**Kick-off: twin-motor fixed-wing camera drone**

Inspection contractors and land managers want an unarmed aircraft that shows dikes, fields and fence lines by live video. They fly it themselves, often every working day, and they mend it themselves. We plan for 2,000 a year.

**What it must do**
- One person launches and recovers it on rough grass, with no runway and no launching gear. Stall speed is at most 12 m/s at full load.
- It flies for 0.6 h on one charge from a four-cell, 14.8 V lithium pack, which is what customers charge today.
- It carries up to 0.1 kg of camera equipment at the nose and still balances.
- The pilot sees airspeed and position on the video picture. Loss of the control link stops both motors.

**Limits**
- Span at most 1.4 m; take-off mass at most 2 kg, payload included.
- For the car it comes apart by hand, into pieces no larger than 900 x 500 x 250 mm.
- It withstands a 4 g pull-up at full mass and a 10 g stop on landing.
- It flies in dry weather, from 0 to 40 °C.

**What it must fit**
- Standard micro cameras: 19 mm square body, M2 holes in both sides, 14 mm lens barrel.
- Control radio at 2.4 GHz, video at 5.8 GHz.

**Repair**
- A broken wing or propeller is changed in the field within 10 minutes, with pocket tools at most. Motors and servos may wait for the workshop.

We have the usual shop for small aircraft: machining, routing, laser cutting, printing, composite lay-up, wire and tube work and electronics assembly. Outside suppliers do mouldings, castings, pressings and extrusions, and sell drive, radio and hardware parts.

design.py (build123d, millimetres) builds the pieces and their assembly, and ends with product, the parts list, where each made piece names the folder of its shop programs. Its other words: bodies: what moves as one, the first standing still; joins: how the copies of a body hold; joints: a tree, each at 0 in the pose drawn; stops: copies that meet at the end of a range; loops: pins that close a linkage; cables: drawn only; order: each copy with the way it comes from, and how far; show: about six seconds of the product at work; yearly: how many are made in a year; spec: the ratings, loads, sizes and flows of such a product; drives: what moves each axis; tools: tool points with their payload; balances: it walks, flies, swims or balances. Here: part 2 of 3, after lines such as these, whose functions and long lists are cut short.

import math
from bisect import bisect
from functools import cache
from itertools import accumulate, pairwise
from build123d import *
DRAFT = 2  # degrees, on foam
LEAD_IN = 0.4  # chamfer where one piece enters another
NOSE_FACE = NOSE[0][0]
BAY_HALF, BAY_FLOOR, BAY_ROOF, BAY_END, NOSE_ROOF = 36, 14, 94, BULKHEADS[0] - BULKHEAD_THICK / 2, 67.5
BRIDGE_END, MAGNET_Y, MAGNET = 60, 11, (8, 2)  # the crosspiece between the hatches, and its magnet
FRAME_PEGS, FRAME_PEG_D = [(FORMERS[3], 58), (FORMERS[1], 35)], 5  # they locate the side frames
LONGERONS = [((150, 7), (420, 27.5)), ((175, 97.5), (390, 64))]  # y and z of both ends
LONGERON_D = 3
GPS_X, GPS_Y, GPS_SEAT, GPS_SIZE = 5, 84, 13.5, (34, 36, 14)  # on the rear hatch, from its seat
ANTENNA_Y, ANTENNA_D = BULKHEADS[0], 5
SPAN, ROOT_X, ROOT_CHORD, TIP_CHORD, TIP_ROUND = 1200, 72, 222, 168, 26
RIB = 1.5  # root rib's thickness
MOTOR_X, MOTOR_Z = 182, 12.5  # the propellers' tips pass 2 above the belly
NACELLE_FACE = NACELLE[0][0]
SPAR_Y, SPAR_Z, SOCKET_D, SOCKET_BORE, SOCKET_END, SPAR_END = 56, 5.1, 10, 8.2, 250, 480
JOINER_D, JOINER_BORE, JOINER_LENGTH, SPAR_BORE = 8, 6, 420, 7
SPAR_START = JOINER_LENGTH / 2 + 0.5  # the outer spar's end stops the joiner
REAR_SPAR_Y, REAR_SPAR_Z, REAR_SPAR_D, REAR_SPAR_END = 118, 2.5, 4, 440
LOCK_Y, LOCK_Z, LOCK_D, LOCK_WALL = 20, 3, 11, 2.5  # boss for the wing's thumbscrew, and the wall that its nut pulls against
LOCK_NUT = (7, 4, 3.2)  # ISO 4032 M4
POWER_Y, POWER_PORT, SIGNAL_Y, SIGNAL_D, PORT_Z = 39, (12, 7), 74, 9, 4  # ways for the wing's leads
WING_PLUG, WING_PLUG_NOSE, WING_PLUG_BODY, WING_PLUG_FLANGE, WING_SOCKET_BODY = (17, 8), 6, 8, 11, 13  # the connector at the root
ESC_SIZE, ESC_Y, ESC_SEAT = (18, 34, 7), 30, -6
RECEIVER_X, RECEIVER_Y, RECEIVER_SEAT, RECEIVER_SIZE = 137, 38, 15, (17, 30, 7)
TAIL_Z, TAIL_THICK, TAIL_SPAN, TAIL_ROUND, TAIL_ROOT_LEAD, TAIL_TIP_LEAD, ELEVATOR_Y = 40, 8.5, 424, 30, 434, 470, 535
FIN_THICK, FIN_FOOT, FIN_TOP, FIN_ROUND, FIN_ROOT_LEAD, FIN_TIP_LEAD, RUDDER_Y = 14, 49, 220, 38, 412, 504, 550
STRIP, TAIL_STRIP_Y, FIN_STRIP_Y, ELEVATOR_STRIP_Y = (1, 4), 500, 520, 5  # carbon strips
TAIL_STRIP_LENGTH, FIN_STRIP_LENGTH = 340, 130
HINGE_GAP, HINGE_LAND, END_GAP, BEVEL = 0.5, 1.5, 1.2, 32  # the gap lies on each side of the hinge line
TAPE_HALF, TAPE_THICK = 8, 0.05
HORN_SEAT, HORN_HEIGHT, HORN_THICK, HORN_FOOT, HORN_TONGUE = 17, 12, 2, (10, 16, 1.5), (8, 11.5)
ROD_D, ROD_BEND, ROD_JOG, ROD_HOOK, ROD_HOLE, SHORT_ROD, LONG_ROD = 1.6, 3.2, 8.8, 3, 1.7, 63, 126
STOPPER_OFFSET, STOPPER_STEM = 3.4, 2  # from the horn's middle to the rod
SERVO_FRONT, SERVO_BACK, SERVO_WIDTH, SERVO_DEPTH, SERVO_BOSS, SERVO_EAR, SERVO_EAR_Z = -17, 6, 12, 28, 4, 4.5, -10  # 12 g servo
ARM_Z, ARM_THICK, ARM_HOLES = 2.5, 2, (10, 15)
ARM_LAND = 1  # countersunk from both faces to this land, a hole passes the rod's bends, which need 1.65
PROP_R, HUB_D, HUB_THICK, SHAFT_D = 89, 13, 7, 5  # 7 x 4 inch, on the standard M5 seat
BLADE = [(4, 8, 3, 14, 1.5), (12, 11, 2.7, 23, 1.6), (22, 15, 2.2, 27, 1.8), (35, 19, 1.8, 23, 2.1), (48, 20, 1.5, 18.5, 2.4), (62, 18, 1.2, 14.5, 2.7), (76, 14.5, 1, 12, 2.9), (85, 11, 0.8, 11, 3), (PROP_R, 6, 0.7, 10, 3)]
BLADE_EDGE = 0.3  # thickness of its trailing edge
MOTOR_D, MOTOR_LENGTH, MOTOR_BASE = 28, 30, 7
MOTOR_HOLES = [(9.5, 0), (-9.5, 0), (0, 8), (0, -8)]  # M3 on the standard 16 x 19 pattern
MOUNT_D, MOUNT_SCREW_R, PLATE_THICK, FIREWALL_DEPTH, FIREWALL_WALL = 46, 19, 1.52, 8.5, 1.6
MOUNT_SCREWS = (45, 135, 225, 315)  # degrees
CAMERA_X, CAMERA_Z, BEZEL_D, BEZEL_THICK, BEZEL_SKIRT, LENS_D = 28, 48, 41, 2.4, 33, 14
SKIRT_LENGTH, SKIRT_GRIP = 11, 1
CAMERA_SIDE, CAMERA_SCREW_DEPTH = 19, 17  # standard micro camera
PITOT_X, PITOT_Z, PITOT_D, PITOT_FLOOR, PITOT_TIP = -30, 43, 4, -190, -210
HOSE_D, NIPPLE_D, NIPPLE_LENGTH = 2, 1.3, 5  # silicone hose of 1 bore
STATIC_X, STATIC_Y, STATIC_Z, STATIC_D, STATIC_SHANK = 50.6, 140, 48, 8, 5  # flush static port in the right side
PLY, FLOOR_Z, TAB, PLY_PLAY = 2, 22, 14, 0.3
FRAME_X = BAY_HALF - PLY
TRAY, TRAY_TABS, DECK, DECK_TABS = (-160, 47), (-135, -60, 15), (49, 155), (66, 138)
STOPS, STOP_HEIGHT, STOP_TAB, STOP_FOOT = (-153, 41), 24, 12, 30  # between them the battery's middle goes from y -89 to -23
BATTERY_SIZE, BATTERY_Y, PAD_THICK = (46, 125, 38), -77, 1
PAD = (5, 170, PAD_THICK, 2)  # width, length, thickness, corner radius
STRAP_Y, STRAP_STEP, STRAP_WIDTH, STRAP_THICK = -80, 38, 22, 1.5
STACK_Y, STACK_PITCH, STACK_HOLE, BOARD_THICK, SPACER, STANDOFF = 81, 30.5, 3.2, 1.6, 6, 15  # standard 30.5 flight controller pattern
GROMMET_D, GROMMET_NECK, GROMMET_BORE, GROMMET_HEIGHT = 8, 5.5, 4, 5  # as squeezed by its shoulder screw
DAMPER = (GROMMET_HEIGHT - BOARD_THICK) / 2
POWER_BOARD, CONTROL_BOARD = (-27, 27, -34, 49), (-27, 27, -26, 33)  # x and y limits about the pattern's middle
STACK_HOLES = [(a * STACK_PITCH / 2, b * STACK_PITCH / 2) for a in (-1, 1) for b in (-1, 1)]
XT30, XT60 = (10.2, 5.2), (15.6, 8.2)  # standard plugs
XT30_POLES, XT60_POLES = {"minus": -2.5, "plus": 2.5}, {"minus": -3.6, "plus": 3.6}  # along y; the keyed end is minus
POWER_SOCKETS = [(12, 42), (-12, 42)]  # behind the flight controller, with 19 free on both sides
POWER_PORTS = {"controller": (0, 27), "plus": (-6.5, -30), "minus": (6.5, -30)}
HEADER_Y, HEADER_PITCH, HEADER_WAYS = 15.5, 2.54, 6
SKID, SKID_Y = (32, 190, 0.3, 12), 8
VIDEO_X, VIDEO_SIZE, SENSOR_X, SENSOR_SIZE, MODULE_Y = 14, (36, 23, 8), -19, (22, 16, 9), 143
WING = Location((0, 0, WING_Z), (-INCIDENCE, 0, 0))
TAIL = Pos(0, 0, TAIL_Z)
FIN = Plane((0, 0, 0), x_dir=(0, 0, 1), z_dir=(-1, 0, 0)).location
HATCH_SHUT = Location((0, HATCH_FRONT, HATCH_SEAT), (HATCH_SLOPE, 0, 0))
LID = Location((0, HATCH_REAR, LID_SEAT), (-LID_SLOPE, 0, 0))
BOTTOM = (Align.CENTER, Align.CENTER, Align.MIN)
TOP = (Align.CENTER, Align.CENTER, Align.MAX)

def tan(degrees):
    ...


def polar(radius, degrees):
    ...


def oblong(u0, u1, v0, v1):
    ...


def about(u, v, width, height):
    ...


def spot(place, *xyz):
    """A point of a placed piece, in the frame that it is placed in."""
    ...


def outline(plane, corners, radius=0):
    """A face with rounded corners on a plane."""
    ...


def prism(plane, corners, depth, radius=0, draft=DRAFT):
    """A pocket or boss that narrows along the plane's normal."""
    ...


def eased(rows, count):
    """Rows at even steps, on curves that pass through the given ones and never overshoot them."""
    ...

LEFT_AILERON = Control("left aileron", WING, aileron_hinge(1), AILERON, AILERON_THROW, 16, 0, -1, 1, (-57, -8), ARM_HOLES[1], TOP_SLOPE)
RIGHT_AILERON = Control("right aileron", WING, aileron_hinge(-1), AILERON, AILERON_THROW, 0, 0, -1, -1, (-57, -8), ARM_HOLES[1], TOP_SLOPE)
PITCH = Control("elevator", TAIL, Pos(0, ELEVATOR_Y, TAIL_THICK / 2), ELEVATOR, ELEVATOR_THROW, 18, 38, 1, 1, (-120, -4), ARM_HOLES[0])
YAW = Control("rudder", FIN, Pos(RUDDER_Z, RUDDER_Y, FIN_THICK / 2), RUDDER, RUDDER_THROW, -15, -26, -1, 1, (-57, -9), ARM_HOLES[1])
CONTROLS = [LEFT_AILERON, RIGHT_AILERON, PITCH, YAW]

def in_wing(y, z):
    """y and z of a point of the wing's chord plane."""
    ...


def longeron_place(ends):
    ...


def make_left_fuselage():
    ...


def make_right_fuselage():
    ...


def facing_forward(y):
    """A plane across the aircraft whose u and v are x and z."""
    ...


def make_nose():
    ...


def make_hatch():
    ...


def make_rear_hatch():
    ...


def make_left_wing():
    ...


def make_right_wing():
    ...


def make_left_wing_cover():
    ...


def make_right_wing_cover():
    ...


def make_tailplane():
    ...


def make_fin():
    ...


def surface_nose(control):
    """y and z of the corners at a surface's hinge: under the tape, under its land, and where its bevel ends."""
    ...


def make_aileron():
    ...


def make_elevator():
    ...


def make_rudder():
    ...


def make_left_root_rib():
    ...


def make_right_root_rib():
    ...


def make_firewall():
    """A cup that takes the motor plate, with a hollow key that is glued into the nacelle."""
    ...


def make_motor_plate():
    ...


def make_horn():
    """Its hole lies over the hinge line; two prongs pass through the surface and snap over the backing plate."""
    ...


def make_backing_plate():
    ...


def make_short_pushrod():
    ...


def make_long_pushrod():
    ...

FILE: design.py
def make_camera_bezel():
    """A dished ring with two slotted ears for the camera. Its ribbed skirt is pushed into the nose, so that it pulls out with the camera."""
    hole, rim, skirt, ear = LENS_D / 2 + 0.1, BEZEL_D / 2, BEZEL_SKIRT / 2, CAMERA_SIDE / 2 + 0.02
    with BuildPart() as bezel:
        with BuildSketch(Plane.XZ):
            with BuildLine():
                Polyline((rim, 0.8), (rim, 0), (skirt, 0), (skirt - 0.2, 1 - SKIRT_LENGTH), (skirt - 0.2 - LEAD_IN, -SKIRT_LENGTH), (skirt - 1.6, -SKIRT_LENGTH), (skirt - 1.8, 0), (hole, 0), (hole + 0.05, 2.8), (9.6, 2.8), (10.8, 1.8), (17, BEZEL_THICK), (rim - 1.6, BEZEL_THICK))
                TangentArc((rim - 1.6, BEZEL_THICK), (rim, 0.8), tangent=(1, 0))
            make_face()
        revolve(axis=Axis.Z)
        for side in (1, -1):
            add(prism(Plane.YX, about(0, side * (ear + 0.8), 9, 2), CAMERA_SCREW_DEPTH + 3.5, draft=0.55))
        fillet([edge for edge in bezel.edges().filter_by_position(Axis.Z, -0.01, 0.01) if hole + 1 < (edge @ 0.5).length < skirt - 1], 0.4)
        with PolarLocations(skirt - 0.3, 8):
            Cone(0.5, 0.95, SKIRT_LENGTH - 1.5, align=TOP)
        with BuildSketch(Plane.YZ), Locations((0, -CAMERA_SCREW_DEPTH - 4)):
            SlotOverall(10.2, 2.2, rotation=90)
        extrude(amount=ear + 3, both=True, mode=Mode.SUBTRACT)
    return bezel.part


def make_side_frame():
    """Doubles the bay's wall and takes the wing's loads; its x and y are the aircraft's y and z."""
    with BuildPart() as frame:
        with BuildSketch():
            add(outline(Plane.XY, [(-162, 17), (DECK[1], 17), (DECK[1], 70), (122, 87), (100, 90), (0, 91), (-40, 84), (-110, 46), (-162, 46)], 3))
            windows = [oblong(-146, -106, 29, 40), [(-92, 29), (-35, 29), (-35, 76), (-42, 76), (-92, 48)], [(-27, 29), (33, 29), (33, 70), (8, 70), (8, 82), (-27, 78)], oblong(47, 96, 29, 72), [(103, 29), (149, 29), (149, 64), (137, 70), (103, 70)]]
            for window in windows:
                add(outline(Plane.XY, window, 4), mode=Mode.SUBTRACT)
            with Locations(*[(y, FLOOR_Z + PLY / 2) for y in TRAY_TABS + DECK_TABS]):
                Rectangle(TAB + 2 * PLY_PLAY, PLY + PLY_PLAY, mode=Mode.SUBTRACT)
            with Locations(*[(y, FLOOR_Z + PLY + STOP_HEIGHT / 2 - 2) for y in STOPS]):
                Rectangle(PLY + PLY_PLAY, STOP_TAB + 2 * PLY_PLAY, mode=Mode.SUBTRACT)
            with Locations(FRAME_PEGS[0]):  # a hole and a slot for the fuselage's pegs
                Circle(FRAME_PEG_D / 2, mode=Mode.SUBTRACT)
            with Locations(FRAME_PEGS[1]):
                SlotOverall(FRAME_PEG_D + 1.5, FRAME_PEG_D, mode=Mode.SUBTRACT)
            for y, z, d in ((SPAR_Y, SPAR_Z, JOINER_D + PLY_PLAY), (LOCK_Y, LOCK_Z, 4.8)):
                with Locations(in_wing(y, z)):
                    Circle(d / 2, mode=Mode.SUBTRACT)
            with Locations(in_wing(REAR_SPAR_Y, REAR_SPAR_Z)):  # a slot: it sets the incidence only
                SlotOverall(REAR_SPAR_D + 1.5, REAR_SPAR_D + PLY_PLAY, mode=Mode.SUBTRACT)
            with Locations(in_wing(POWER_Y, PORT_Z)):
                RectangleRounded(*POWER_PORT, 2, mode=Mode.SUBTRACT)
        extrude(amount=PLY)
    return frame.part


def floor_plan(ends, tabs):
    """A plywood floor with tabs for the side frames."""
    with BuildSketch() as plan:
        Polygon(*oblong(-FRAME_X, FRAME_X, *ends), align=None)
        with Locations(*[(0, y) for y in tabs]):
            Rectangle(2 * (BAY_HALF - PLY_PLAY), TAB)
        chamfer([corner for corner in plan.vertices() if abs(corner.X) > FRAME_X + 1], 2 * LEAD_IN)
    return plan.sketch


def make_battery_tray():
    with BuildPart() as tray:
        with BuildSketch():
            add(floor_plan(TRAY, TRAY_TABS))
            with Locations(*[(side * (BATTERY_SIZE[0] / 2 + 1.5), y) for side in (1, -1) for y in (STRAP_Y, STRAP_Y + STRAP_STEP)]):
                RectangleRounded(3.4, STRAP_WIDTH + 2, 1, mode=Mode.SUBTRACT)
            with Locations((0, sum(STOPS) / 2)), GridLocations(0, 46, 1, 4):
                RectangleRounded(29, 40, 6, mode=Mode.SUBTRACT)
            with Locations(*[(0, y) for y in STOPS]):
                Rectangle(STOP_FOOT + 2 * PLY_PLAY, PLY + PLY_PLAY, mode=Mode.SUBTRACT)
        extrude(amount=PLY)
    return tray.part


def make_battery_stop():
    """Closes an end of the tray, tabbed into that and into both side frames; its y is the height above the tray."""
    with BuildPart() as stop:
        with BuildSketch() as plan:
            Polygon(*oblong(-FRAME_X, FRAME_X, 0, STOP_HEIGHT), align=None)
            with Locations((0, STOP_HEIGHT / 2 - 2)):
                Rectangle(2 * (BAY_HALF - PLY_PLAY), STOP_TAB)
            Rectangle(STOP_FOOT, 2 * (PLY - PLY_PLAY))
            chamfer([corner for corner in plan.vertices() if abs(corner.X) > FRAME_X + 1 or corner.Y < -1], 2 * LEAD_IN)
            fillet(plan.vertices().group_by(Axis.Y)[-1], 5)
        extrude(amount=PLY)
    return stop.part


def make_battery_pad():
    """Keeps the strapped battery from sliding."""
    with BuildPart() as pad:
        with BuildSketch():
            RectangleRounded(*PAD[:2], PAD[3])
        extrude(amount=PAD_THICK)
    return pad.part


def make_deck():
    with BuildPart() as deck:
        with BuildSketch():
            add(floor_plan(DECK, DECK_TABS))
            with Locations(*[(x, STACK_Y + y) for x, y in STACK_HOLES]):
                Circle(1.7, mode=Mode.SUBTRACT)
            with Locations((0, STACK_Y)):
                RectangleRounded(54, 20, 5, mode=Mode.SUBTRACT)
            with Locations((-18, STACK_Y + 35), (18, STACK_Y + 35)):
                RectangleRounded(20, 26, 5, mode=Mode.SUBTRACT)
            with Locations((VIDEO_X, MODULE_Y)):  # air under the transmitter
                RectangleRounded(24, 12, 4, mode=Mode.SUBTRACT)
        extrude(amount=PLY)
    return deck.part


def make_belly_skid():
    with BuildPart() as skid:
        with BuildSketch():
            RectangleRounded(*SKID[:2], SKID[3])
        extrude(amount=SKID[2])
    return skid.part


def header_pins():
    return [((way - (HEADER_WAYS - 1) / 2) * HEADER_PITCH, row * HEADER_PITCH) for way in range(HEADER_WAYS) for row in (-1, 0, 1)]


def board(limits, *drillings):
    with BuildPart() as card:
        with BuildSketch():
            add(outline(Plane.XY, oblong(*limits), 3))
            for d, places in drillings:
                with Locations(*places):
                    Circle(d / 2, mode=Mode.SUBTRACT)
        extrude(amount=BOARD_THICK)
    return card.part


def make_power_board():
    return board(POWER_BOARD, (STACK_HOLE, STACK_HOLES), (1.8, [(x, y + pole) for x, y in POWER_SOCKETS for pole in XT30_POLES.values()]), (3.75, [POWER_PORTS["plus"], POWER_PORTS["minus"]]))


def make_flight_controller():
    return board(CONTROL_BOARD, (GROMMET_NECK, STACK_HOLES), (1, [(x, HEADER_Y + y) for x, y in header_pins()]))


# Bought parts


def turned(*corners):
    """A round part from its half section (r, z)."""
    with BuildPart() as part:
        revolve(outline(Plane.XZ, list(corners)), Axis.Z)
    return part.part


def tube(d, bore, length):
    return turned(*oblong(bore / 2, d / 2, 0, length))


def spar(d, bore, length):
    """A tube that slides into another, with chamfered ends."""
    r, lead = d / 2, min(LEAD_IN, (d - bore) / 3)
    return turned((bore / 2, 0), (r - lead, 0), (r, lead), (r, length - lead), (r - lead, length), (bore / 2, length))


def block(size, radius):
    with BuildPart() as part:
        Box(*size, align=BOTTOM)
        fillet(part.edges(), radius)
    return part.part


def screw(d, length, head_d, head_height, key=None):
    """A pan head with a cross recess, or a button head with a socket for a key."""
    with BuildPart() as part:
        with BuildSketch(Plane.XZ):
            with BuildLine():
                Polyline((0.25 * head_d, head_height), (0, head_height), (0, -length), (0.38 * d, -length), (d / 2, 0.12 * d - length), (d / 2, 0), (head_d / 2, 0), (head_d / 2, head_height * (0.15 if key else 0.45)))
                RadiusArc((head_d / 2, head_height * (0.15 if key else 0.45)), (0.25 * head_d, head_height), -0.5 * head_d)
            make_face()
        revolve(axis=Axis.Z)
        with BuildSketch(Plane.XY.offset(head_height)):
            if key:
                RegularPolygon(key / 2, 6, major_radius=False)
            else:
                Rectangle(0.45 * head_d, 0.12 * head_d)
                Rectangle(0.12 * head_d, 0.45 * head_d)
        extrude(amount=-0.6 * head_height, mode=Mode.SUBTRACT)
    return part.part


def hexagon(across, bore, height):
    with BuildPart() as part:
        with BuildSketch():
            RegularPolygon(across / 2, 6, major_radius=False)
            Circle(bore / 2, mode=Mode.SUBTRACT)
        extrude(amount=height)
    return part.part


def blade_section(r, width, thick, angle, height):
    """An aerofoil, flat behind and arched in front, with its round nose toward +y."""
    def at(share, lift):
        return Vector(r, share * width, height + share * width * tan(angle) + lift)

    nose = at(0.5, 0.3 * thick)
    back = Edge.make_bezier(nose, at(0.5, 1.15 * thick), at(0.15, 1.35 * thick), at(-0.5, BLADE_EDGE))
    face = Edge.make_bezier(nose, at(0.5, 0), at(0.48, 0), at(0.4, 0), at(-0.5, 0))
    return Wire([back, Edge.make_line(at(-0.5, BLADE_EDGE), at(-0.5, 0)), face])


@cache
def make_left_propeller():
    blade, bore = Solid.make_loft([blade_section(*row) for row in eased(BLADE, 14)]), SHAFT_D / 2 + 0.05
    with BuildPart() as propeller:
        with BuildSketch(Plane.XZ):
            Polygon((bore, LEAD_IN), (bore + LEAD_IN, 0), (HUB_D / 2 - 0.1, 0), (HUB_D / 2, HUB_THICK / 2), (HUB_D / 2 - 0.1, HUB_THICK), (bore, HUB_THICK), align=None)
        revolve(axis=Axis.Z)
        with PolarLocations(0, 3):
            add(blade)
    return propeller.part


def make_right_propeller():
    with BuildPart() as propeller:
        add(make_left_propeller())
        mirror(about=Plane.XZ, mode=Mode.REPLACE)
    return propeller.part


def make_propeller_nut():
    with BuildPart() as nut:
        add(hexagon(8, SHAFT_D, 4.7))
        add(turned((2.5, 4.7), (3.75, 4.7), (3.7, 5.6), (3.2, 6.2), (2.5, 6.2)))
    return nut.part


def make_thumbscrew():
    with BuildPart() as thumbscrew:
        add(turned((0, -12), (1.6, -12), (2, -11.6), (2, 0), (4.5, 0), (4.5, 3), (6, 3), (6, 7.5), (5.5, 8), (0, 8)))
        with Locations((0, 0, 3)), PolarLocations(6.3, 12):
            Cylinder(0.8, 5, align=BOTTOM, mode=Mode.SUBTRACT)
    return thumbscrew.part


def make_grommet():
    """Its neck lines the board's hole, so that the board touches no metal."""
    bore, neck, rim, top = GROMMET_BORE / 2, GROMMET_NECK / 2, GROMMET_D / 2, GROMMET_HEIGHT
    return turned((bore, 0), (rim, 0), (rim, DAMPER), (neck, DAMPER), (neck, top - DAMPER), (rim, top - DAMPER), (rim, top), (bore, top))


def make_shoulder_screw():
    """Its shoulder seats on the standoff and sets the grommet's squeeze."""
    r, seat = GROMMET_BORE / 2, -GROMMET_HEIGHT
    with BuildPart() as shoulder_screw:
        add(turned((0, seat - 5), (1.15, seat - 5), (1.5, seat - 4.65), (1.5, seat), (r, seat), (r, 0), (3.5, 0), (3.5, 1.6), (3.1, 2), (0, 2)))
        with BuildSketch(Plane.XY.offset(2)):
            RegularPolygon(1, 6, major_radius=False)
        extrude(amount=-1.5, mode=Mode.SUBTRACT)
    return shoulder_screw.part


MOTOR_BEARINGS = (2.5, 20)  # where each 4 x 9 x 4 bearing starts
STATOR_START, STATOR_LENGTH = 10, 12


def make_motor_stator():
    """Base, bearing tube and twelve laminated teeth."""
    low, high = MOTOR_BEARINGS
    with BuildPart() as stator:
        add(turned((4.5, 0), (MOTOR_D / 2 - 1, 0), (MOTOR_D / 2, 1), (MOTOR_D / 2, MOTOR_BASE - 1), (5.5, MOTOR_BASE - 1), (5.5, high + 4), (4.5, high + 4), (4.5, high), (3.8, high), (3.8, low + 4), (4.5, low + 4)))
        with BuildSketch(Plane.XY.offset(STATOR_START)):
            with PolarLocations(7.8, 12):
                Rectangle(5.6, 1.4)
            with PolarLocations(10.5, 12):
                Rectangle(0.8, 4.2)
        extrude(amount=STATOR_LENGTH)
        with Locations(*MOTOR_HOLES):
            Cylinder(1.5, 5.2, align=BOTTOM, mode=Mode.SUBTRACT)
    return stator.part


def make_motor_winding():
    with BuildPart() as winding:
        with BuildSketch(Plane.YZ.offset(6.4)), Locations((0, STATOR_START + STATOR_LENGTH / 2)):
            SlotOverall(STATOR_LENGTH + 3.6, 3.2, rotation=90)
            Rectangle(1.4, STATOR_LENGTH, mode=Mode.SUBTRACT)
        coil = extrude(amount=3.5, mode=Mode.PRIVATE)
        add(turned(*oblong(7, 9, STATOR_START - 2.6, STATOR_START - 1)))
        with PolarLocations(0, 12):
            add(coil)
    return winding.part


def make_motor_rotor():
    """Bell with fourteen magnets and cooling windows, shaft, clip and M5 propeller seat."""
    r, low, high = MOTOR_D / 2, *MOTOR_BEARINGS
    with BuildPart() as rotor:
        add(turned((0, 0.5), (2, 0.5), (2, low - 0.8), (2.8, low - 0.8), (2.8, low), (2, low), (2, high + 4), (2.8, high + 4), (2.8, high + 5.5), (r - 1.2, high + 4.5), (r - 1.2, MOTOR_BASE), (r, MOTOR_BASE), (r, high + 5), (r - 2, high + 7), (6, MOTOR_LENGTH - 2), (6, MOTOR_LENGTH), (SHAFT_D / 2, MOTOR_LENGTH), (SHAFT_D / 2, MOTOR_LENGTH + 14.5), (2, MOTOR_LENGTH + 15), (0, MOTOR_LENGTH + 15)))
        with BuildSketch(Plane.XY.offset(STATOR_START)), PolarLocations(12.2, 14):
            Rectangle(1.6, 4)
        extrude(amount=STATOR_LENGTH)
        with BuildSketch(Plane.XY.offset(high + 3)), PolarLocations(9.3, 6):
            SlotOverall(7, 4, rotation=90)
        extrude(amount=6, mode=Mode.SUBTRACT)
    return rotor.part


def make_servo_case():
    with BuildPart() as case:
        extrude(outline(Plane.XY.offset(-SERVO_DEPTH), oblong(SERVO_FRONT, SERVO_BACK, -SERVO_WIDTH / 2, SERVO_WIDTH / 2), 1), SERVO_DEPTH - SERVO_BOSS)
        extrude(outline(Plane.XY.offset(SERVO_EAR_Z), oblong(SERVO_FRONT - SERVO_EAR, SERVO_BACK + SERVO_EAR, -SERVO_WIDTH / 2, SERVO_WIDTH / 2), 1), 2)
        Cylinder(5.8, SERVO_BOSS, align=TOP)
        with Locations((-6.5, 0)):
            Cylinder(2.8, SERVO_BOSS, align=TOP)
        with Locations((SERVO_FRONT - 2.4, 0, SERVO_EAR_Z), (SERVO_BACK + 2.4, 0, SERVO_EAR_Z)):
            Cylinder(1, 2, align=BOTTOM, mode=Mode.SUBTRACT)
        Cylinder(2.45, 8, align=TOP, mode=Mode.SUBTRACT)
    return case.part


def make_servo_arm():
    """The splined output with its arm and the screw that holds that."""
    low, high = ARM_Z - ARM_THICK / 2, ARM_Z + ARM_THICK / 2
    bore, land, face = ROD_HOLE / 2, ARM_LAND / 2, ARM_THICK / 2
    hole = turned((0, -face), (bore + 0.3, -face), (bore, -land), (bore, land), (bore + 0.3, face), (0, face))
    with BuildPart() as arm:
        add(turned((0, -7.95), (2.4, -7.95), (2.4, 0.1), (3.4, 0.1), (3.4, high), (2, high), (1.6, high + 1.2), (0, high + 1.2)))
        with BuildSketch(Plane.XY.offset(low)):
            Polygon((0, -3), (ARM_HOLES[1], -2.6), (ARM_HOLES[1], 2.6), (0, 3), align=None)
            with Locations((ARM_HOLES[1], 0)):
                Circle(2.6)
        extrude(amount=ARM_THICK)
        with Locations(*[(r, 0, ARM_Z) for r in ARM_HOLES]):
            add(hole, mode=Mode.SUBTRACT)
    return arm.part


STOPPER_GROOVE = -STOPPER_OFFSET - HORN_THICK / 2 - 0.1


def make_stopper():
    """A barrel that swivels in the horn; the origin lies on the rod."""
    shoulder, stem = HORN_THICK / 2 + 0.1 - STOPPER_OFFSET, STOPPER_STEM / 2
    with BuildPart() as stopper:
        add(turned((0, -ROD_HOLE / 2), (0, STOPPER_GROOVE - 1.2), (stem, STOPPER_GROOVE - 1.2), (stem, STOPPER_GROOVE - 0.45), (0.75, STOPPER_GROOVE - 0.45), (0.75, STOPPER_GROOVE), (stem, STOPPER_GROOVE), (stem, shoulder), (2.75, shoulder), (2.75, 3.6), (1.5, 3.6), (1.5, -ROD_HOLE / 2)))
        Cylinder(ROD_HOLE / 2, 8, rotation=(0, 90, 0), mode=Mode.SUBTRACT)
    return stopper.part


def make_set_screw():
    with BuildPart() as grub:
        add(turned((0, -3), (1.15, -3), (1.5, -2.65), (1.5, 0), (0, 0)))
        with BuildSketch():
            RegularPolygon(0.75, 6, major_radius=False)
        extrude(amount=-1.2, mode=Mode.SUBTRACT)
    return grub.part


def make_clip():
    with BuildPart() as clip:
        with BuildSketch():
            Circle(2)
            Circle(0.75, mode=Mode.SUBTRACT)
            Rectangle(2, 1.28, align=(Align.MIN, Align.CENTER), mode=Mode.SUBTRACT)
        extrude(amount=0.4)
    return clip.part


def beside(path, distance):
    """A path's parallel, on its left."""
    ways = [math.degrees(math.atan2(b[1] - a[1], b[0] - a[0])) for a, b in pairwise(path)]
    turns = [(a, (b - a + 180) % 360 - 180) for a, b in pairwise([ways[0], *ways, ways[-1]])]
    shifts = [polar(distance / polar(1, turn / 2)[0], way + turn / 2 + 90) for way, turn in turns]
    return [(y + u, z + v) for (y, z), (u, v) in zip(path, shifts)]


def hinge_tape(control):
    """Two strips, back to back along the hinge line: one lies on the outer faces, the other on the wall and the bevel under them.
    Whichever way the surface is pulled, one of them takes it in shear."""
    fixed, moving = 180 - control.slope, control.angle - control.droop
    top, land, bevel = (Vector(*corner).rotate(Axis.Z, moving) for corner in surface_nose(control))
    wall = [(-HINGE_GAP - depth * tan(DRAFT), -depth) for depth in (HINGE_LAND / 3, TAPE_HALF - 1)]
    nose = [(p.X, p.Y) for p in (land + (bevel - land).normalized() * (TAPE_HALF - 3), land, top + (land - top) / 3)]
    seam = [polar(HINGE_GAP / 2, moving), (0, 0), polar(HINGE_GAP / 2, fixed)]
    outer, under = [polar(TAPE_HALF, fixed), (0, 0), polar(TAPE_HALF, moving)], [*nose, *seam, *wall]
    section = [outer[0], *beside(outer, TAPE_THICK), outer[-1], seam[0], *nose[::-1], *beside(under, TAPE_THICK), *wall[::-1], seam[-1]]
    with BuildPart() as tape:
        extrude(outline(Plane.YZ, section), control.size[0] / 2 - 2, both=True)
    return tape.part


def carbon_strip(length):
    with BuildPart() as strip:
        Box(length, *STRIP, align=BOTTOM)
    return strip.part


def make_camera():
    half = CAMERA_SIDE / 2
    with BuildPart() as camera:
        extrude(outline(Plane.XY.offset(-27), about(0, 0, CAMERA_SIDE, CAMERA_SIDE), 2), 18)
        add(turned((0, -9), (6, -9), (6, -3), (LENS_D / 2, -3), (LENS_D / 2, 3.5), (5.6, 3.5), (5, 2.4), (0, 2.4)))  # M12 x 0.5 lens
        with Locations((0, 0, -3.4)):
            Sphere(7.2, arc_size1=50, align=None)
        for side in (1, -1):
            add(Solid.make_cylinder(1, 4.2, Plane((side * half, 0, -CAMERA_SCREW_DEPTH), z_dir=(-side, 0, 0))), mode=Mode.SUBTRACT)
    return camera.part


def make_pitot_tube():
    """It takes total pressure only. Its origin is under its collar; a nipple behind takes the hose."""
    tip, r, nipple, end = PITOT_FLOOR - PITOT_TIP, PITOT_D / 2, NIPPLE_D / 2, -10 - NIPPLE_LENGTH
    return turned((0.4, end), (nipple, end), (nipple, -10), (r, -10), (r, 0), (3.5, 0), (3.5, 1.5), (r, 1.5), (r, tip - 3), (1.6, tip - 1), (0.9, tip), (0.4, tip))


def make_static_port():
    """Its head lies flush with the skin, where the air runs along the fuselage."""
    r, nipple, end = PITOT_D / 2, NIPPLE_D / 2, -STATIC_SHANK - NIPPLE_LENGTH
    return turned((0.4, end), (nipple, end), (nipple, -STATIC_SHANK), (r - LEAD_IN, -STATIC_SHANK), (r, LEAD_IN - STATIC_SHANK), (r, 0), (STATIC_D / 2, 0), (STATIC_D / 2, 1), (0.4, 1))


SENSOR_NIPPLES = {"total": (3, -4), "static": (-3, -4)}


def make_airspeed_sensor():
    with BuildPart() as sensor:
        add(block(SENSOR_SIZE, 1))
        with Locations(*[(*at, SENSOR_SIZE[2]) for at in SENSOR_NIPPLES.values()]):
            Cylinder(NIPPLE_D / 2, NIPPLE_LENGTH, align=BOTTOM)
    return sensor.part


LATCH_TRAVEL = 5


def make_latch_case():
    """In the frame of the hatch's seat."""
    with BuildPart() as case:
        extrude(outline(Plane.XY.offset(1), oblong(-7.9, 7.9, -22, -0.5), 1.5), 9)
        extrude(outline(Plane.XY.offset(3.8), oblong(-5.1, 5.1, -13 - LATCH_TRAVEL, 1)), 3.4, mode=Mode.SUBTRACT)
        extrude(outline(Plane.XY.offset(7), oblong(-5.1, 5.1, -8 - LATCH_TRAVEL, -4)), 4, mode=Mode.SUBTRACT)
    return case.part


def make_latch_bolt():
    """It lies 3 over the hatch's ledge. A ramp lets the hatch push it back; the ridge is for a thumb."""
    with BuildPart() as bolt:
        extrude(outline(Plane.YZ, [(-12, 3.9), (4.5, 3.9), (4.5, 4.1), (0.7, 7.1), (-4, 7.1), (-4, 13), (-6.5, 13), (-8, 11.5), (-8, 7.1), (-12, 7.1)]), 5, both=True)
    return bolt.part


def make_antenna():
    """A sleeve dipole that lies over the right wing's root."""
    path = Edge.make_spline([(0, 0, 8), (-7, -1, 14), (-20, -5, 11.5), (-45, -13, 3), (-70, -19, -5)], [(0, 0, 1), (-1, -0.25, -0.35)])
    with BuildPart() as antenna:
        with BuildSketch(Plane.XY.offset(8)):
            Circle(ANTENNA_D / 2)
        sweep(path=path)
        with Locations((0, 0, 8)):
            Cylinder(ANTENNA_D / 2, 14, align=TOP)
    return antenna.part


def make_strap():
    half, top = BATTERY_SIZE[0] / 2, PLY + PAD_THICK + BATTERY_SIZE[2]
    with BuildPart() as strap:
        extrude(outline(Plane.XZ, oblong(-half - STRAP_THICK, half + STRAP_THICK, -STRAP_THICK, top + STRAP_THICK), 2), STRAP_WIDTH / 2, both=True)
        extrude(outline(Plane.XZ, oblong(-half, half, 0, top), 0.5), STRAP_WIDTH / 2, both=True, mode=Mode.SUBTRACT)
        with BuildSketch(Plane.XZ):  # its free end, tucked back in
            with BuildLine():
                ThreePointArc((0.5 - half, top + 1), (0, top + 13), (half - 0.5, top + 1))
                ThreePointArc((2.5 - half, top + 1), (0, top + 13 - STRAP_THICK), (half - 2.5, top + 1))
                Line((0.5 - half, top + 1), (2.5 - half, top + 1))
                Line((half - 0.5, top + 1), (half - 2.5, top + 1))
            make_face()
        extrude(amount=STRAP_WIDTH / 2, both=True)
    return strap.part


def keyed(width, thick):
    """The outline of a power plug: two corners are cut off at its minus end, toward -y."""
    w, t, c = width / 2, thick / 2, thick / 3.5
    return outline(Plane.XY, [(t, w), (-t, w), (-t, c - w), (c - t, -w), (t - c, -w), (t, c - w)])


def xt_socket(width, thick, body, nose, legs=()):
    """The half with the nose; it stands on z = 0."""
    with BuildPart() as socket:
        extrude(keyed(width, thick), body)
        extrude(keyed(width - 1.6, thick - 1.6), body + nose)
        chamfer(socket.edges().group_by(Axis.Z)[-1], LEAD_IN)
        for y in legs:
            with Locations((0, y)):
                Cylinder(0.85, 3, align=TOP)
    return socket.part


def xt_plug(width, thick, body, nose):
    """The half with the shroud; its mouth is at z = 0."""
    with BuildPart() as plug:
        extrude(keyed(width, thick), body)
        extrude(keyed(width - 1.64, thick - 1.64), nose, mode=Mode.SUBTRACT)
    return plug.part


def make_plug_cap():
    """Covers the solder cups of the XT60."""
    with BuildPart() as cap:
        extrude(keyed(*XT60), 6, taper=8)
    return cap.part


def make_wing_plug():
    """Its nose passes the root rib, and its flange bears on the back of that; z = 0 is the rib's face."""
    with BuildPart() as plug:
        with Locations((0, 0, -WING_PLUG_BODY)):
            add(xt_socket(*WING_PLUG, WING_PLUG_BODY, WING_PLUG_NOSE))
        with Locations((0, 0, -RIB)):
            Box(WING_PLUG_FLANGE, WING_PLUG[0], 1.5, align=TOP)
    return plug.part


def servo_plug_outline(half):
    """Two corners are cut off, which keys it."""
    return outline(Plane.XY, [(-half, -3.8), (0.7, -3.8), (half, -3.3), (half, 3.3), (0.7, 3.8), (-half, 3.8)])


def make_servo_header():
    """Ribs in its shroud take each plug one way round only."""
    with BuildPart() as header:
        Box(HEADER_WAYS * HEADER_PITCH + 2, 3 * HEADER_PITCH + 2, 10, align=BOTTOM)
        with BuildSketch(Plane.XY.offset(2.5)), GridLocations(HEADER_PITCH, 0, HEADER_WAYS, 1):
            add(servo_plug_outline(HEADER_PITCH / 2 + 0.03))
        extrude(amount=7.5, mode=Mode.SUBTRACT)
        with BuildSketch(Plane.XY.offset(-3)), Locations(*header_pins()):
            Rectangle(0.64, 0.64)
        extrude(amount=11.5)
    return header.part


def make_servo_plug():
    with BuildPart() as plug:
        extrude(servo_plug_outline(1.22), 14)
        with GridLocations(0, HEADER_PITCH, 1, 3):
            Box(0.6, 0.6, 6.5, align=BOTTOM, mode=Mode.SUBTRACT)
    return plug.part


# Places

SIDES = (1, -1)  # left, right
PROP_ANGLES = (187, 275)
MOUNTS = [WING * Plane((side * MOTOR_X, NACELLE_FACE, MOTOR_Z), x_dir=(1, 0, 0), z_dir=(0, -1, 0)).location for side in SIDES]
MOTORS = [mount * Pos(0, 0, FIREWALL_DEPTH + PLATE_THICK) for mount in MOUNTS]
PROPS = [motor * Pos(0, 0, MOTOR_LENGTH) * Rot(0, 0, angle) for motor, angle in zip(MOTORS, PROP_ANGLES)]
CAMERA = Plane((CAMERA_X, NOSE_FACE, CAMERA_Z), x_dir=(1, 0, 0), z_dir=(0, -1, 0)).location
PITOT = Plane((PITOT_X, PITOT_FLOOR, PITOT_Z), x_dir=(1, 0, 0), z_dir=(0, -1, 0)).location
HATCH_ASIDE_Z = 103.7
HATCH_ASIDE = Pos(-128, 194, HATCH_ASIDE_Z) * Rot(-2.5, 0, 2.5) * Rot(180, 0, 0)
FLOOR_TOP = FLOOR_Z + PLY
BATTERY_Z = FLOOR_TOP + PAD_THICK
POWER = Pos(0, STACK_Y, FLOOR_TOP + SPACER)
CONTROLLER = POWER * Pos(0, 0, BOARD_THICK + STANDOFF + DAMPER)
HEADER = CONTROLLER * Pos(0, HEADER_Y, BOARD_THICK)
SERVO_PLUGS = [HEADER * Pos(x, 0, 2.5) for x, y in header_pins() if y == 0]
SOCKETS = [POWER * Pos(x, y, BOARD_THICK) for x, y in POWER_SOCKETS]
ISOLATOR = Plane((24, -4, 79), x_dir=(0, -1, 0.2), z_dir=(0.12, 0.2, 1)).location  # it hangs free on its leads, with its broad faces fore and aft
ANTENNA = Pos(0, ANTENNA_Y, 97)
ROOTS = [WING * Plane((side * ROOT_X, POWER_Y, PORT_Z), x_dir=(0, 0, side), z_dir=(-side, 0, 0)).location for side in SIDES]
STATIC = Plane((-STATIC_X, STATIC_Y, STATIC_Z), z_dir=(-1, 0, 0)).location
SENSOR = Pos(SENSOR_X, MODULE_Y, FLOOR_TOP)
GPS = LID * Pos(GPS_X, GPS_Y, GPS_SEAT)
BALANCE_PLUG, BALANCE_SIZE = Pos(-2, BATTERY_Y + 28, BATTERY_Z + BATTERY_SIZE[2]), (15, 8, 4)  # JST XH, five poles


def along_span(side, x, y, z):
    """In the wing, with Z pointing outboard."""
    return WING * Plane((side * x, y, z), z_dir=(side, 0, 0)).location


def inboard(side, x):
    """On the thumbscrew's axis."""
    return WING * Plane((side * x, LOCK_Y, LOCK_Z), x_dir=(0, 1, 0), z_dir=(-side, 0, 0)).location


if __name__ == "__main__":
    side_frame, firewall, motor_plate, horn, backing = make_side_frame(), make_firewall(), make_motor_plate(), make_horn(), make_backing_plate()
    aileron, short_rod, pad = make_aileron(), make_short_pushrod(), make_battery_pad()
    stator, winding, rotor, bearing = make_motor_stator(), make_motor_winding(), make_motor_rotor(), tube(9, 4, 4)
    servo, arm, stopper, set_screw, clip = make_servo_case(), make_servo_arm(), make_stopper(), make_set_screw(), make_clip()
    spar_socket, outer_spar = tube(SOCKET_D, SOCKET_BORE, SOCKET_END - ROOT_X), spar(JOINER_D, SPAR_BORE, SPAR_END - SPAR_START)
    rear_spar, tail_strip = spar(REAR_SPAR_D, 3, REAR_SPAR_END - FRAME_X + 2), carbon_strip(TAIL_STRIP_LENGTH)
    motor_screw, plate_screw, camera_screw = screw(3, 6, 5.7, 1.65, key=2), screw(2.2, 6.5, 4.2, 1.8), screw(2, 5, 4, 1.6)
    deck_screw, stack_screw, nut, thumbscrew = screw(3, 16, 5.6, 2.4), make_shoulder_screw(), make_propeller_nut(), make_thumbscrew()
    spacer, standoff, grommet, rib_nut, magnet = hexagon(5, 3, SPACER), hexagon(6, 3, STANDOFF), make_grommet(), hexagon(*LOCK_NUT), turned(*oblong(0, MAGNET[0] / 2, 0, MAGNET[1]))
    battery_stop, wing_plug, wing_socket = make_battery_stop(), make_wing_plug(), xt_plug(*WING_PLUG, WING_SOCKET_BODY, WING_PLUG_NOSE)

    esc, servo_plug, power_socket, power_plug = block(ESC_SIZE, 2), make_servo_plug(), xt_socket(*XT30, 4, 5.5, XT30_POLES.values()), xt_plug(*XT30, 10, 5.5)
    assembly = Compound(children=[
        Location() * make_left_fuselage(),  # Left fuselage-1
        Location() * make_right_fuselage(),  # Right fuselage-1
        Location() * make_nose(),  # Nose-1
        HATCH_ASIDE * make_hatch(),  # Hatch-1
        LID * make_rear_hatch(),  # Rear hatch-1
        *[LID * Pos(0, MAGNET_Y, z) * magnet for z in (-MAGNET[1], 0)],  # Magnet
        WING * make_left_wing(),  # Left wing-1
        WING * make_right_wing(),  # Right wing-1
        WING * make_left_wing_cover(),  # Left wing cover-1
        WING * make_right_wing_cover(),  # Right wing cover-1
        TAIL * make_tailplane(),  # Tailplane-1
        FIN * make_fin(),  # Fin-1
        *[c.place("surface") * aileron for c in CONTROLS[:2]],  # Aileron
        PITCH.place("surface") * make_elevator(),  # Elevator-1
        YAW.place("surface") * make_rudder(),  # Rudder-1
        *[Plane.YZ.offset(x).location * side_frame for x in (FRAME_X, -BAY_HALF)],  # Side frame
        Pos(0, 0, FLOOR_Z) * make_battery_tray(),  # Battery tray-1
        Pos(0, 0, FLOOR_Z) * make_deck(),  # Deck-1
        *[facing_forward(y + PLY / 2).location * Pos(0, FLOOR_TOP) * battery_stop for y in STOPS],  # Battery stop
        *[Pos(side * 18.5, sum(STOPS) / 2, FLOOR_TOP) * pad for side in SIDES],  # Battery pad
        Pos(0, SKID_Y, 0) * make_belly_skid(),  # Belly skid-1
        longeron_place(LONGERONS[0])[0].location * tube(LONGERON_D, 2, math.dist(*LONGERONS[0])),  # Lower longeron-1
        longeron_place(LONGERONS[1])[0].location * tube(LONGERON_D, 2, math.dist(*LONGERONS[1])),  # Upper longeron-1
        TAIL * Pos(0, TAIL_STRIP_Y, -TAIL_THICK / 2) * tail_strip,  # Tail strip-1
        PITCH.place("surface") * Pos(0, ELEVATOR_STRIP_Y, -STRIP[1]) * tail_strip,  # Tail strip-2
        FIN * Pos(FIN_FOOT + 3 + FIN_STRIP_LENGTH / 2, FIN_STRIP_Y, -FIN_THICK / 2) * carbon_strip(FIN_STRIP_LENGTH),  # Fin strip-1
        along_span(1, -JOINER_LENGTH / 2, SPAR_Y, SPAR_Z) * spar(JOINER_D, JOINER_BORE, JOINER_LENGTH),  # Wing joiner-1
        *[along_span(side, ROOT_X, SPAR_Y, SPAR_Z) * spar_socket for side in SIDES],  # Spar socket
        *[along_span(side, SPAR_START, SPAR_Y, SPAR_Z) * outer_spar for side in SIDES],  # Outer spar
        *[along_span(side, FRAME_X - 2, REAR_SPAR_Y, REAR_SPAR_Z) * rear_spar for side in SIDES],  # Rear spar
        WING * make_left_root_rib(),  # Left root rib-1
        WING * make_right_root_rib(),  # Right root rib-1
        *[inboard(side, BAY_HALF + LOCK_WALL + LOCK_NUT[2]) * rib_nut for side in SIDES],  # Rib nut
        *[root * wing_plug for root in ROOTS],  # Wing plug
        *[root * wing_socket for root in ROOTS],  # Wing socket
        *[inboard(side, FRAME_X) * thumbscrew for side in SIDES],  # Thumbscrew
        *[mount * firewall for mount in MOUNTS],  # Firewall
        *[mount * Pos(0, 0, FIREWALL_DEPTH) * motor_plate for mount in MOUNTS],  # Motor plate
        *[motor * Pos(*polar(MOUNT_SCREW_R, angle)) * plate_screw for motor in MOTORS for angle in MOUNT_SCREWS],  # Plate screw
        *[motor * Pos(x, y, -PLATE_THICK) * Rot(180, 0, 0) * motor_screw for motor in MOTORS for x, y in MOTOR_HOLES],  # Motor screw
        *[motor * stator for motor in MOTORS],  # Motor stator
        *[motor * winding for motor in MOTORS],  # Motor winding
        *[motor * Pos(0, 0, z) * bearing for motor in MOTORS for z in MOTOR_BEARINGS],  # Motor bearing
        *[motor * rotor for motor in MOTORS],  # Motor rotor
        PROPS[0] * make_left_propeller(),  # Left propeller-1
        PROPS[1] * make_right_propeller(),  # Right propeller-1
        *[prop * Pos(0, 0, HUB_THICK) * nut for prop in PROPS],  # Propeller nut
        *[WING * Pos(side * MOTOR_X, ESC_Y, ESC_SEAT - ESC_SIZE[2]) * esc for side in SIDES],  # Speed controller
        *[c.place("servo") * servo for c in CONTROLS],  # Servo
        *[c.place("arm") * arm for c in CONTROLS],  # Servo arm
        *[c.place("rod") * short_rod for c in (LEFT_AILERON, RIGHT_AILERON, YAW)],  # Short pushrod
        PITCH.place("rod") * make_long_pushrod(),  # Long pushrod-1
        *[c.place("stopper") * stopper for c in CONTROLS],  # Stopper
        *[c.place("stopper") * Pos(0, 0, 3 + ROD_D / 2) * set_screw for c in CONTROLS],  # Set screw
        *[c.place("stopper") * Pos(0, 0, STOPPER_GROOVE - 0.425) * clip for c in CONTROLS],  # Clip
        *[c.place("horn") * horn for c in CONTROLS],  # Horn
        *[c.place("backing") * backing for c in CONTROLS],  # Backing plate
        LEFT_AILERON.frame * hinge_tape(LEFT_AILERON),  # Left aileron tape-1
        RIGHT_AILERON.frame * hinge_tape(RIGHT_AILERON),  # Right aileron tape-1
        PITCH.frame * hinge_tape(PITCH),  # Elevator tape-1
        YAW.frame * hinge_tape(YAW),  # Rudder tape-1
        CAMERA * make_camera_bezel(),  # Camera bezel-1
        CAMERA * make_camera(),  # Camera-1
        *[CAMERA * Plane((side * (CAMERA_SIDE / 2 + 1.66), 0, -CAMERA_SCREW_DEPTH), z_dir=(side, 0, 0)).location * camera_screw for side in SIDES],  # Camera screw
        PITOT * make_pitot_tube(),  # Pitot tube-1
        STATIC * make_static_port(),  # Static port-1
        HATCH_SHUT * make_latch_case(),  # Latch case-1
        HATCH_SHUT * make_latch_bolt(),  # Latch bolt-1
        POWER * make_power_board(),  # Power board-1
        CONTROLLER * make_flight_controller(),  # Flight controller-1
        *[POWER * Pos(x, y, -SPACER) * spacer for x, y in STACK_HOLES],  # Spacer
        POWER * Pos(0, POWER_SOCKETS[0][1], -SPACER) * turned((0, 0), (4, 0), (3.2, SPACER), (0, SPACER)),  # Board rest-1
        *[POWER * Pos(x, y, BOARD_THICK) * standoff for x, y in STACK_HOLES],  # Standoff
        *[POWER * Pos(x, y, -SPACER - PLY) * Rot(180, 0, 0) * deck_screw for x, y in STACK_HOLES],  # Deck screw
        *[CONTROLLER * Pos(x, y, -DAMPER) * grommet for x, y in STACK_HOLES],  # Grommet
        *[CONTROLLER * Pos(x, y, BOARD_THICK + DAMPER) * stack_screw for x, y in STACK_HOLES],  # Stack screw
        HEADER * make_servo_header(),  # Servo header-1
        *[place * servo_plug for place in SERVO_PLUGS],  # Servo plug
        *[place * power_socket for place in SOCKETS],  # Power socket
        *[place * Pos(0, 0, 4) * power_plug for place in SOCKETS],  # Power plug
        Pos(VIDEO_X, MODULE_Y, FLOOR_TOP) * block(VIDEO_SIZE, 1),  # Video transmitter-1
        SENSOR * make_airspeed_sensor(),  # Airspeed sensor-1
        GPS * block(GPS_SIZE, 3),  # Satellite receiver-1
        WING * Pos(RECEIVER_X, RECEIVER_Y, RECEIVER_SEAT) * block(RECEIVER_SIZE, 2),  # Radio receiver-1
        ANTENNA * make_antenna(),  # Video antenna-1
        Pos(0, BATTERY_Y, BATTERY_Z) * block(BATTERY_SIZE, 2),  # Battery-1
        Pos(0, STRAP_Y, FLOOR_Z) * make_strap(),  # Battery strap-1
        ISOLATOR * Pos(0, 0, -9) * xt_socket(*XT60, 9, 7),  # Battery plug-1
        ISOLATOR * xt_plug(*XT60, 16, 7),  # Inlet plug-1
        ISOLATOR * Pos(0, 0, 16) * make_plug_cap(),  # Plug cap-1
        BALANCE_PLUG * block(BALANCE_SIZE, 0.5),  # Balance plug-1
    ])


def copies(name, *numbers):
    return [f"{name}-{n}" for n in numbers]


def made(material, finish, *names):
    return {name: {"folder": name.lower().replace(" ", "_"), "material": material, "finish": finish} for name in names}


def unit(bought, finish, grams, material=None, **more):
    return {"bought": bought, "finish": finish, "grams": grams, **({"material": material} if material else {}), **more}


def carbon(d, bore, length):
    return unit(f"carbon tube {d} x {bore} x {length:.0f}", CARBON, round(CARBON_DENSITY * math.pi / 4 * (d**2 - bore**2) * length, 1))


def thread(d, pitch, start, end, male=False):
    return {"male": male, "d": d, "pitch": pitch, "from": list(start), "to": list(end)}


def heading(place, *xyz):
    """A direction of a placed piece."""
    return list(spot(place, *xyz) - place.position)


def put(names, way, travel):
    return {"put": [names] if isinstance(names, str) else names, "from": list(way), "travel": travel}


def group(name, *steps):
    return {"group": name, "steps": list(steps)}


def first(*names):
    return {"put": list(names)}


def cable(d, finish, *points):
    points = [Vector(p) for p in points]
    legs = [(b - a).normalized() for a, b in pairwise(points)]
    ways = [a + b for a, b in pairwise([legs[0], *legs, legs[-1]])]
    return {"d": d, "finish": finish, "through": [["airframe", list(p), list(w.normalized())] for p, w in zip(points, ways)]}


UP, DOWN, FORE, AFT, LEFT, RIGHT = (0, 0, 1), (0, 0, -1), (0, -1, 0), (0, 1, 0), (1, 0, 0), (-1, 0, 0)
HALVES = ["Left fuselage-1", "Right fuselage-1"]
HANDS = ("Left", "Right")
FIXED = ["Left wing-1", "Right wing-1", "Tailplane-1", "Fin-1"]
SURFACES = ["Aileron-1", "Aileron-2", "Elevator-1", "Rudder-1"]
RODS = ["Short pushrod-1", "Short pushrod-2", "Long pushrod-1", "Short pushrod-3"]
TAPES = [f"{c.name.capitalize()} tape-1" for c in CONTROLS]
STOP_PAIR, SERVO_PLUG_ROW = copies("Battery stop", 1, 2), copies("Servo plug", *range(1, HEADER_WAYS + 1))
# At full throttle, standing, each motor draws 18 A at 14.8 V and 21.5 A from a full pack, where it gives 0.18 N m at 14800 rpm
MOTOR = "brushless outrunner motor 2212, 1100 rpm/V, 14.8 V, 22 A peak, M5 shaft with serrated seat"
SERVO = "micro servo 12 g, metal gears, 5 V, 0.25 N m stall, 0.12 s per 60 degrees"
LATCH = "spring canopy latch 16 x 22"
INLET_PLUG = "XT60 plug with sheath, 60 A"
SERVO_STALL, SERVO_RATED, SERVO_SPEED = 0.25, 0.08, 500
THRUST = 13  # N, each propeller standing, from a full pack
CARBON_DENSITY = 0.00155  # g/mm3
FOAM, CARBON, YELLOW, RED = "#eef0f4 plastic", "#1c1c1e plastic", "#f0a81c plastic", "#c01824 rubber"

pieces = {
    **made("foam", FOAM, "Left fuselage", "Right fuselage", "Nose", "Hatch", "Rear hatch", "Left wing", "Right wing", "Left wing cover", "Right wing cover", "Tailplane", "Fin", "Aileron", "Elevator", "Rudder"),
    **made("plywood", "plywood", "Side frame", "Battery tray", "Battery stop", "Deck"),
    **made("rubber", "black rubber", "Battery pad"),
    **made("PET", "white plastic", "Belly skid"),
    **made("PA6", FOAM, "Left root rib", "Right root rib"),
    **made("PA6", "#55585e plastic", "Horn", "Backing plate"),
    **made("PA6-GF30", "#2a2a30 plastic", "Firewall"),
    **made("aluminium 5052-H32", "black anodised", "Motor plate"),
    **made("ASA", "#121218 plastic", "Camera bezel"),
    **made("stainless spring steel 301", "stainless steel", "Short pushrod", "Long pushrod"),
    **made("FR4", "#17181c plastic", "Power board", "Flight controller"),
    "Lower longeron": carbon(LONGERON_D, 2, math.dist(*LONGERONS[0])),
    "Upper longeron": carbon(LONGERON_D, 2, math.dist(*LONGERONS[1])),
    "Wing joiner": carbon(JOINER_D, JOINER_BORE, JOINER_LENGTH),
    "Spar socket": carbon(SOCKET_D, SOCKET_BORE, SOCKET_END - ROOT_X),
    "Outer spar": carbon(JOINER_D, SPAR_BORE, SPAR_END - SPAR_START),
    "Rear spar": carbon(REAR_SPAR_D, 3, REAR_SPAR_END - FRAME_X + 2),
    **{name: unit(f"carbon strip {STRIP[0]} x {STRIP[1]} x {length}", CARBON, round(CARBON_DENSITY * math.prod(STRIP) * length, 1)) for name, length in (("Tail strip", TAIL_STRIP_LENGTH), ("Fin strip", FIN_STRIP_LENGTH))},
    "Magnet": {"bought": f"MAGNET {MAGNET[0]}x{MAGNET[1]}"},
    "Rib nut": {"bought": "ISO4032 M4"},
    "Wing plug": unit("wing connector plug, keyed, 2 poles of 35 A and 4 of 3 A", "black plastic", 2.2),
    "Wing socket": unit("wing connector socket, keyed, 2 poles of 35 A and 4 of 3 A", "black plastic", 2.2),
    "Thumbscrew": unit("knurled thumbscrew M4 x 12, plastic head, nylon locking patch", "black plastic", 2.2, threads=[thread(4, 0.7, (0, 0, 0), (0, 0, -12), True)]),
    "Plate screw": {"bought": "TAPPING 2.2x6.5"},
    "Motor screw": {"bought": "ISO7380 M3x6"},  # set with thread locker
    "Motor stator": unit(MOTOR, "#20222a paint", 19, threads=[thread(3, 0.5, (x, y, 0), (x, y, 5.2)) for x, y in MOTOR_HOLES]),
    "Motor winding": unit(MOTOR, "copper", 9),
    "Motor bearing": unit(MOTOR, "steel", 1),
    "Motor rotor": unit(MOTOR, "#1b2f7a paint", 23, threads=[thread(SHAFT_D, 0.8, (0, 0, MOTOR_LENGTH + 5), (0, 0, MOTOR_LENGTH + 15), True)]),
    **{f"{hand} propeller": unit(f"three-blade propeller 7 x 4, {way}, balanced, 5 mm bore", "#6d727c plastic", 7.5, "PC") for hand, way in zip(HANDS, ("counter-clockwise", "clockwise"))},
    "Propeller nut": {"bought": "ISO7040 M5"},
    "Speed controller": unit("brushless speed controller 30 A, 14.8 V, sleeved", "black plastic", 20),
    "Servo": unit(SERVO, "#24262c plastic", 11),
    "Servo arm": unit(SERVO, "#24262c plastic", 1),
    "Stopper": unit(f"pushrod linkage stopper {ROD_HOLE} mm", "nickel", 0.9, "brass C360", threads=[thread(3, 0.5, (0, 0, 3.6), (0, 0, 0))]),
    "Set screw": {"bought": "ISO4026 M3x3"},  # set with thread locker
    "Clip": {"bought": "DIN6799 1.5"},
    **{tape[:-2]: unit(f"polyester hinge tape {2 * TAPE_HALF} x {TAPE_THICK}, self-adhesive, two strips of {c.size[0] - 4}", FOAM, round(c.size[0] / 450, 1), "PET", flexible=True) for tape, c in zip(TAPES, CONTROLS)},
    "Camera": unit("video camera module 19 x 19, M12 lens, 9 V 1 W", "#0c0c10 plastic", 14, threads=[thread(2, 0.4, (s * CAMERA_SIDE / 2, 0, -CAMERA_SCREW_DEPTH), (s * (CAMERA_SIDE / 2 - 4.2), 0, -CAMERA_SCREW_DEPTH)) for s in SIDES]),
    "Camera screw": {"bought": "ISO7045 M2x5"},
    "Pitot tube": unit("pitot tube 4 x 35", "aluminium", 1.2),
    "Static port": unit("flush static port 8 x 11", "aluminium", 0.3),
    "Latch case": unit(LATCH, "#8d9199 plastic", 2.5),
    "Latch bolt": unit(LATCH, "#55585e plastic", 1),
    "Spacer": unit(f"nylon hexagon standoff M3 x {SPACER}", "black plastic", 0.1, "PA6", threads=[thread(3, 0.5, (0, 0, 0), (0, 0, SPACER))]),  # makes a stud of its deck screw
    "Board rest": unit(f"self-adhesive nylon board support 8 x {SPACER}", "black plastic", 0.25, "PA6"),
    "Standoff": unit(f"nylon hexagon standoff M3 x {STANDOFF}", "black plastic", 0.3, "PA6", threads=[thread(3, 0.5, (0, 0, 0), (0, 0, STANDOFF))]),
    "Deck screw": {"bought": "ISO7045 M3x16"},
    "Stack screw": unit("shoulder screw 4 x 5 with M3 x 5 thread, low head, nylon locking patch", "stainless steel", 1.2, threads=[thread(3, 0.5, (0, 0, -GROMMET_HEIGHT), (0, 0, -GROMMET_HEIGHT - 5), True)]),
    "Grommet": unit("silicone damping grommet 8 x 4 x 5.5, for a 1.6 board", "#3a6fd0 plastic", 0.17, "silicone"),
    "Servo header": unit("shrouded and keyed pin header 3 x 6, 2.54 pitch", "black plastic", 1.9),
    "Servo plug": unit("servo plug, 3 poles", "black plastic", 0.5),
    "Power socket": unit("XT30 board socket, 30 A peak", YELLOW, 1.2),
    "Power plug": unit("XT30 plug, 30 A peak", YELLOW, 1),
    "Video transmitter": unit("video transmitter module 5.8 GHz, 9 V 2 W", "#3a3d44 paint", 12),
    "Airspeed sensor": unit("airspeed sensor module, I2C, 5 V", "#1f5f3a plastic", 4),
    "Satellite receiver": unit("satellite receiver module 5 V, wrapped in polyimide tape", "#c8921a plastic", 18),
    "Radio receiver": unit("radio receiver module 2.4 GHz, 5 V, sleeved", "#8fa6a4 plastic", 4),
    "Video antenna": unit("sleeve dipole antenna 5.8 GHz", "#1d2230 plastic", 4),
    # A flight pack has no cut-off, which would take the controls with it: the flight controller watches its voltage and current and warns the pilot
    "Battery": unit("lithium polymer flight battery pack 4S 14.8 V 4.5 Ah, 25 C (112 A), with balance lead", "#231a20 plastic", 425),
    "Balance plug": unit("JST XH balance plug, 5 poles", "white plastic", 0.4),
    "Battery strap": unit("hook-and-loop battery strap 22 x 250", "#b4e61e plastic", 4, "fabric"),
    "Battery plug": unit("XT60 socket, 60 A", YELLOW, 3.5),
    "Inlet plug": unit(INLET_PLUG, YELLOW, 3.5),
    "Plug cap": unit(INLET_PLUG, "#8d9199 plastic", 0.4),
}

bodies = {"airframe": HALVES, "latch bolt": ["Latch bolt-1"]}
# The latch's own spring pushes its bolt shut
joints = [{"name": "latch", "type": "slide", "on": "airframe", "moves": "latch bolt", "at": list(spot(HATCH_SHUT, 0, -4, 5.5)), "axis": heading(HATCH_SHUT, 0, -1, 0), "range": [0, LATCH_TRAVEL], "holds_by": ["Latch bolt-1", "Latch case-1"]}]
loops, drives = [], []
glued = [
    HALVES,
    *([part, half] for part in ("Nose-1", "Tailplane-1", "Fin-1", "Lower longeron-1", "Upper longeron-1", "Belly skid-1", "Latch case-1", "Video antenna-1", "Magnet-1") for half in HALVES),
    *([part, frame] for part in ("Battery tray-1", "Deck-1", *STOP_PAIR) for frame in copies("Side frame", 1, 2)),
    *([part, "Battery tray-1"] for part in (*copies("Battery pad", 1, 2), *STOP_PAIR)),
    ["Pitot tube-1", "Nose-1"], ["Static port-1", HALVES[1]], ["Magnet-2", "Rear hatch-1"],
    # Modules and speed controllers are stuck on with double-sided tape, and peel off
    ["Satellite receiver-1", "Rear hatch-1"], ["Radio receiver-1", "Left wing-1"], ["Video transmitter-1", "Deck-1"], ["Airspeed sensor-1", "Deck-1"],
    ["Board rest-1", "Deck-1"], ["Tail strip-1", "Tailplane-1"], ["Tail strip-2", "Elevator-1"], ["Fin strip-1", "Fin-1"],
]
joins = [
    ["Hatch-1", "Right wing-1", "rests"],
    ["Magnet-1", "Magnet-2", "magnet"],  # the shut hatch keeps the rear one from sliding off its tongue
    ["Battery strap-1", "Battery-1", "tie"], ["Battery strap-1", "Battery tray-1", "tie"],  # closed by hook and loop
    ["Balance plug-1", "Battery-1", "rests"],
    ["Camera bezel-1", "Nose-1", "press"], ["Servo header-1", "Flight controller-1", "solder"],
    # Plugs hold by their sprung contacts
    ["Battery plug-1", "Inlet plug-1", "press"],
    *([plug, "Servo header-1", "press"] for plug in SERVO_PLUG_ROW),
]
for n, (hand, motor) in enumerate(zip(HANDS, MOTORS), 1):
    name, wing, rib = f"{hand.lower()} propeller", f"{hand} wing-1", f"{hand} root rib-1"
    bodies[name] = [f"Motor rotor-{n}", f"{hand} propeller-1", f"Propeller nut-{n}"]
    joints.append({"name": name, "type": "hinge", "on": "airframe", "moves": name, "at": list(spot(motor, 0, 0, MOTOR_LENGTH / 2)), "axis": heading(motor, 0, 0, 1)})
    drives.append({"joint": name, "by": [f"Motor stator-{n}", f"Motor rotor-{n}"], "rated": 0.12, "peak": 0.18, "speed": 89000, "brake": False})
    glued += [[f"{part}-{n}", wing] for part in ("Spar socket", "Outer spar", "Rear spar", "Firewall")]
    glued += [[f"{hand} wing cover-1", wing], [f"Speed controller-{n}", f"{hand} wing cover-1"]]
    glued += [[rib, wing], [rib, f"Spar socket-{n}"], [rib, f"Rear spar-{n}"], [f"Outer spar-{n}", f"Spar socket-{n}"], [f"Side frame-{n}", HALVES[n - 1]]]
    glued += [[f"Wing plug-{n}", rib], [f"Wing socket-{n}", HALVES[n - 1]]]
    joins += [[rib, f"Rib nut-{n}", "overmould"], [f"Wing plug-{n}", f"Wing socket-{n}", "press"], [f"Power socket-{n}", "Power board-1", "solder"], [f"Power plug-{n}", f"Power socket-{n}", "press"]]
for n, (c, fixed, surface, rod, tape) in enumerate(zip(CONTROLS, FIXED, SURFACES, RODS, TAPES), 1):
    axis, gearing = heading(c.frame, 1, 0, 0), math.hypot(*c.eye(0)) / c.arm
    bodies[c.name] = [surface, f"Horn-{n}", f"Backing plate-{n}", *(["Tail strip-2"] if c is PITCH else [])]
    bodies[f"{c.name} arm"] = [f"Servo arm-{n}"]
    bodies[f"{c.name} rod"] = [rod, f"Stopper-{n}", f"Set screw-{n}", f"Clip-{n}"]
    joints += [
        {"name": c.name, "type": "hinge", "on": "airframe", "moves": c.name, "at": list(c.frame.position), "axis": axis, "range": [-c.throw - c.angle, c.throw - c.angle], "flexes": tape},
        {"name": f"{c.name} servo", "type": "hinge", "on": "airframe", "moves": f"{c.name} arm", "at": list(c.place("arm").position), "axis": axis},
        {"name": f"{c.name} rod", "type": "hinge", "on": f"{c.name} arm", "moves": f"{c.name} rod", "at": list(c.place("rod").position), "axis": axis},
    ]
    loops.append({"between": [f"{c.name} rod", c.name], "at": list(spot(c.place("stopper"), 0, 0, -STOPPER_OFFSET)), "axis": axis})
    drives.append({"joint": c.name, "by": [f"Servo-{n}", f"Servo arm-{n}"], "rated": round(SERVO_RATED * gearing, 2), "peak": round(SERVO_STALL * gearing, 2), "speed": round(SERVO_SPEED / gearing, -1), "brake": False})
    glued += [[tape, fixed], [tape, surface], [f"Horn-{n}", surface], [f"Backing plate-{n}", surface], [f"Servo-{n}", HALVES[0] if c is PITCH else fixed]]
    joins.append([f"Backing plate-{n}", f"Horn-{n}", "snap"])
joins += [[*pair, "glue"] for pair in glued]


def through_rear_hatch(name, lift, aft):
    """Comes out from under the crosspiece, and then straight up."""
    return {"put": [name], "path": [[0, 0, lift], [0, aft, 0], [0, 0, 75]]}


def surface_group(n):
    c = CONTROLS[n - 1]
    strip = [put("Tail strip-2", heading(c.place("surface"), 0, 0, 1), 10)] if c is PITCH else []
    return group(
        c.name, first(SURFACES[n - 1]), *strip,
        put(f"Horn-{n}", heading(c.place("horn"), 0, 0, 1), 20),
        put(f"Backing plate-{n}", heading(c.place("horn"), 0, 0, -1), 10),
        put(f"Stopper-{n}", heading(c.place("stopper"), 0, 0, 1), 10),
        put(f"Clip-{n}", heading(c.place("stopper"), -1, 0, 0), 8),
    )
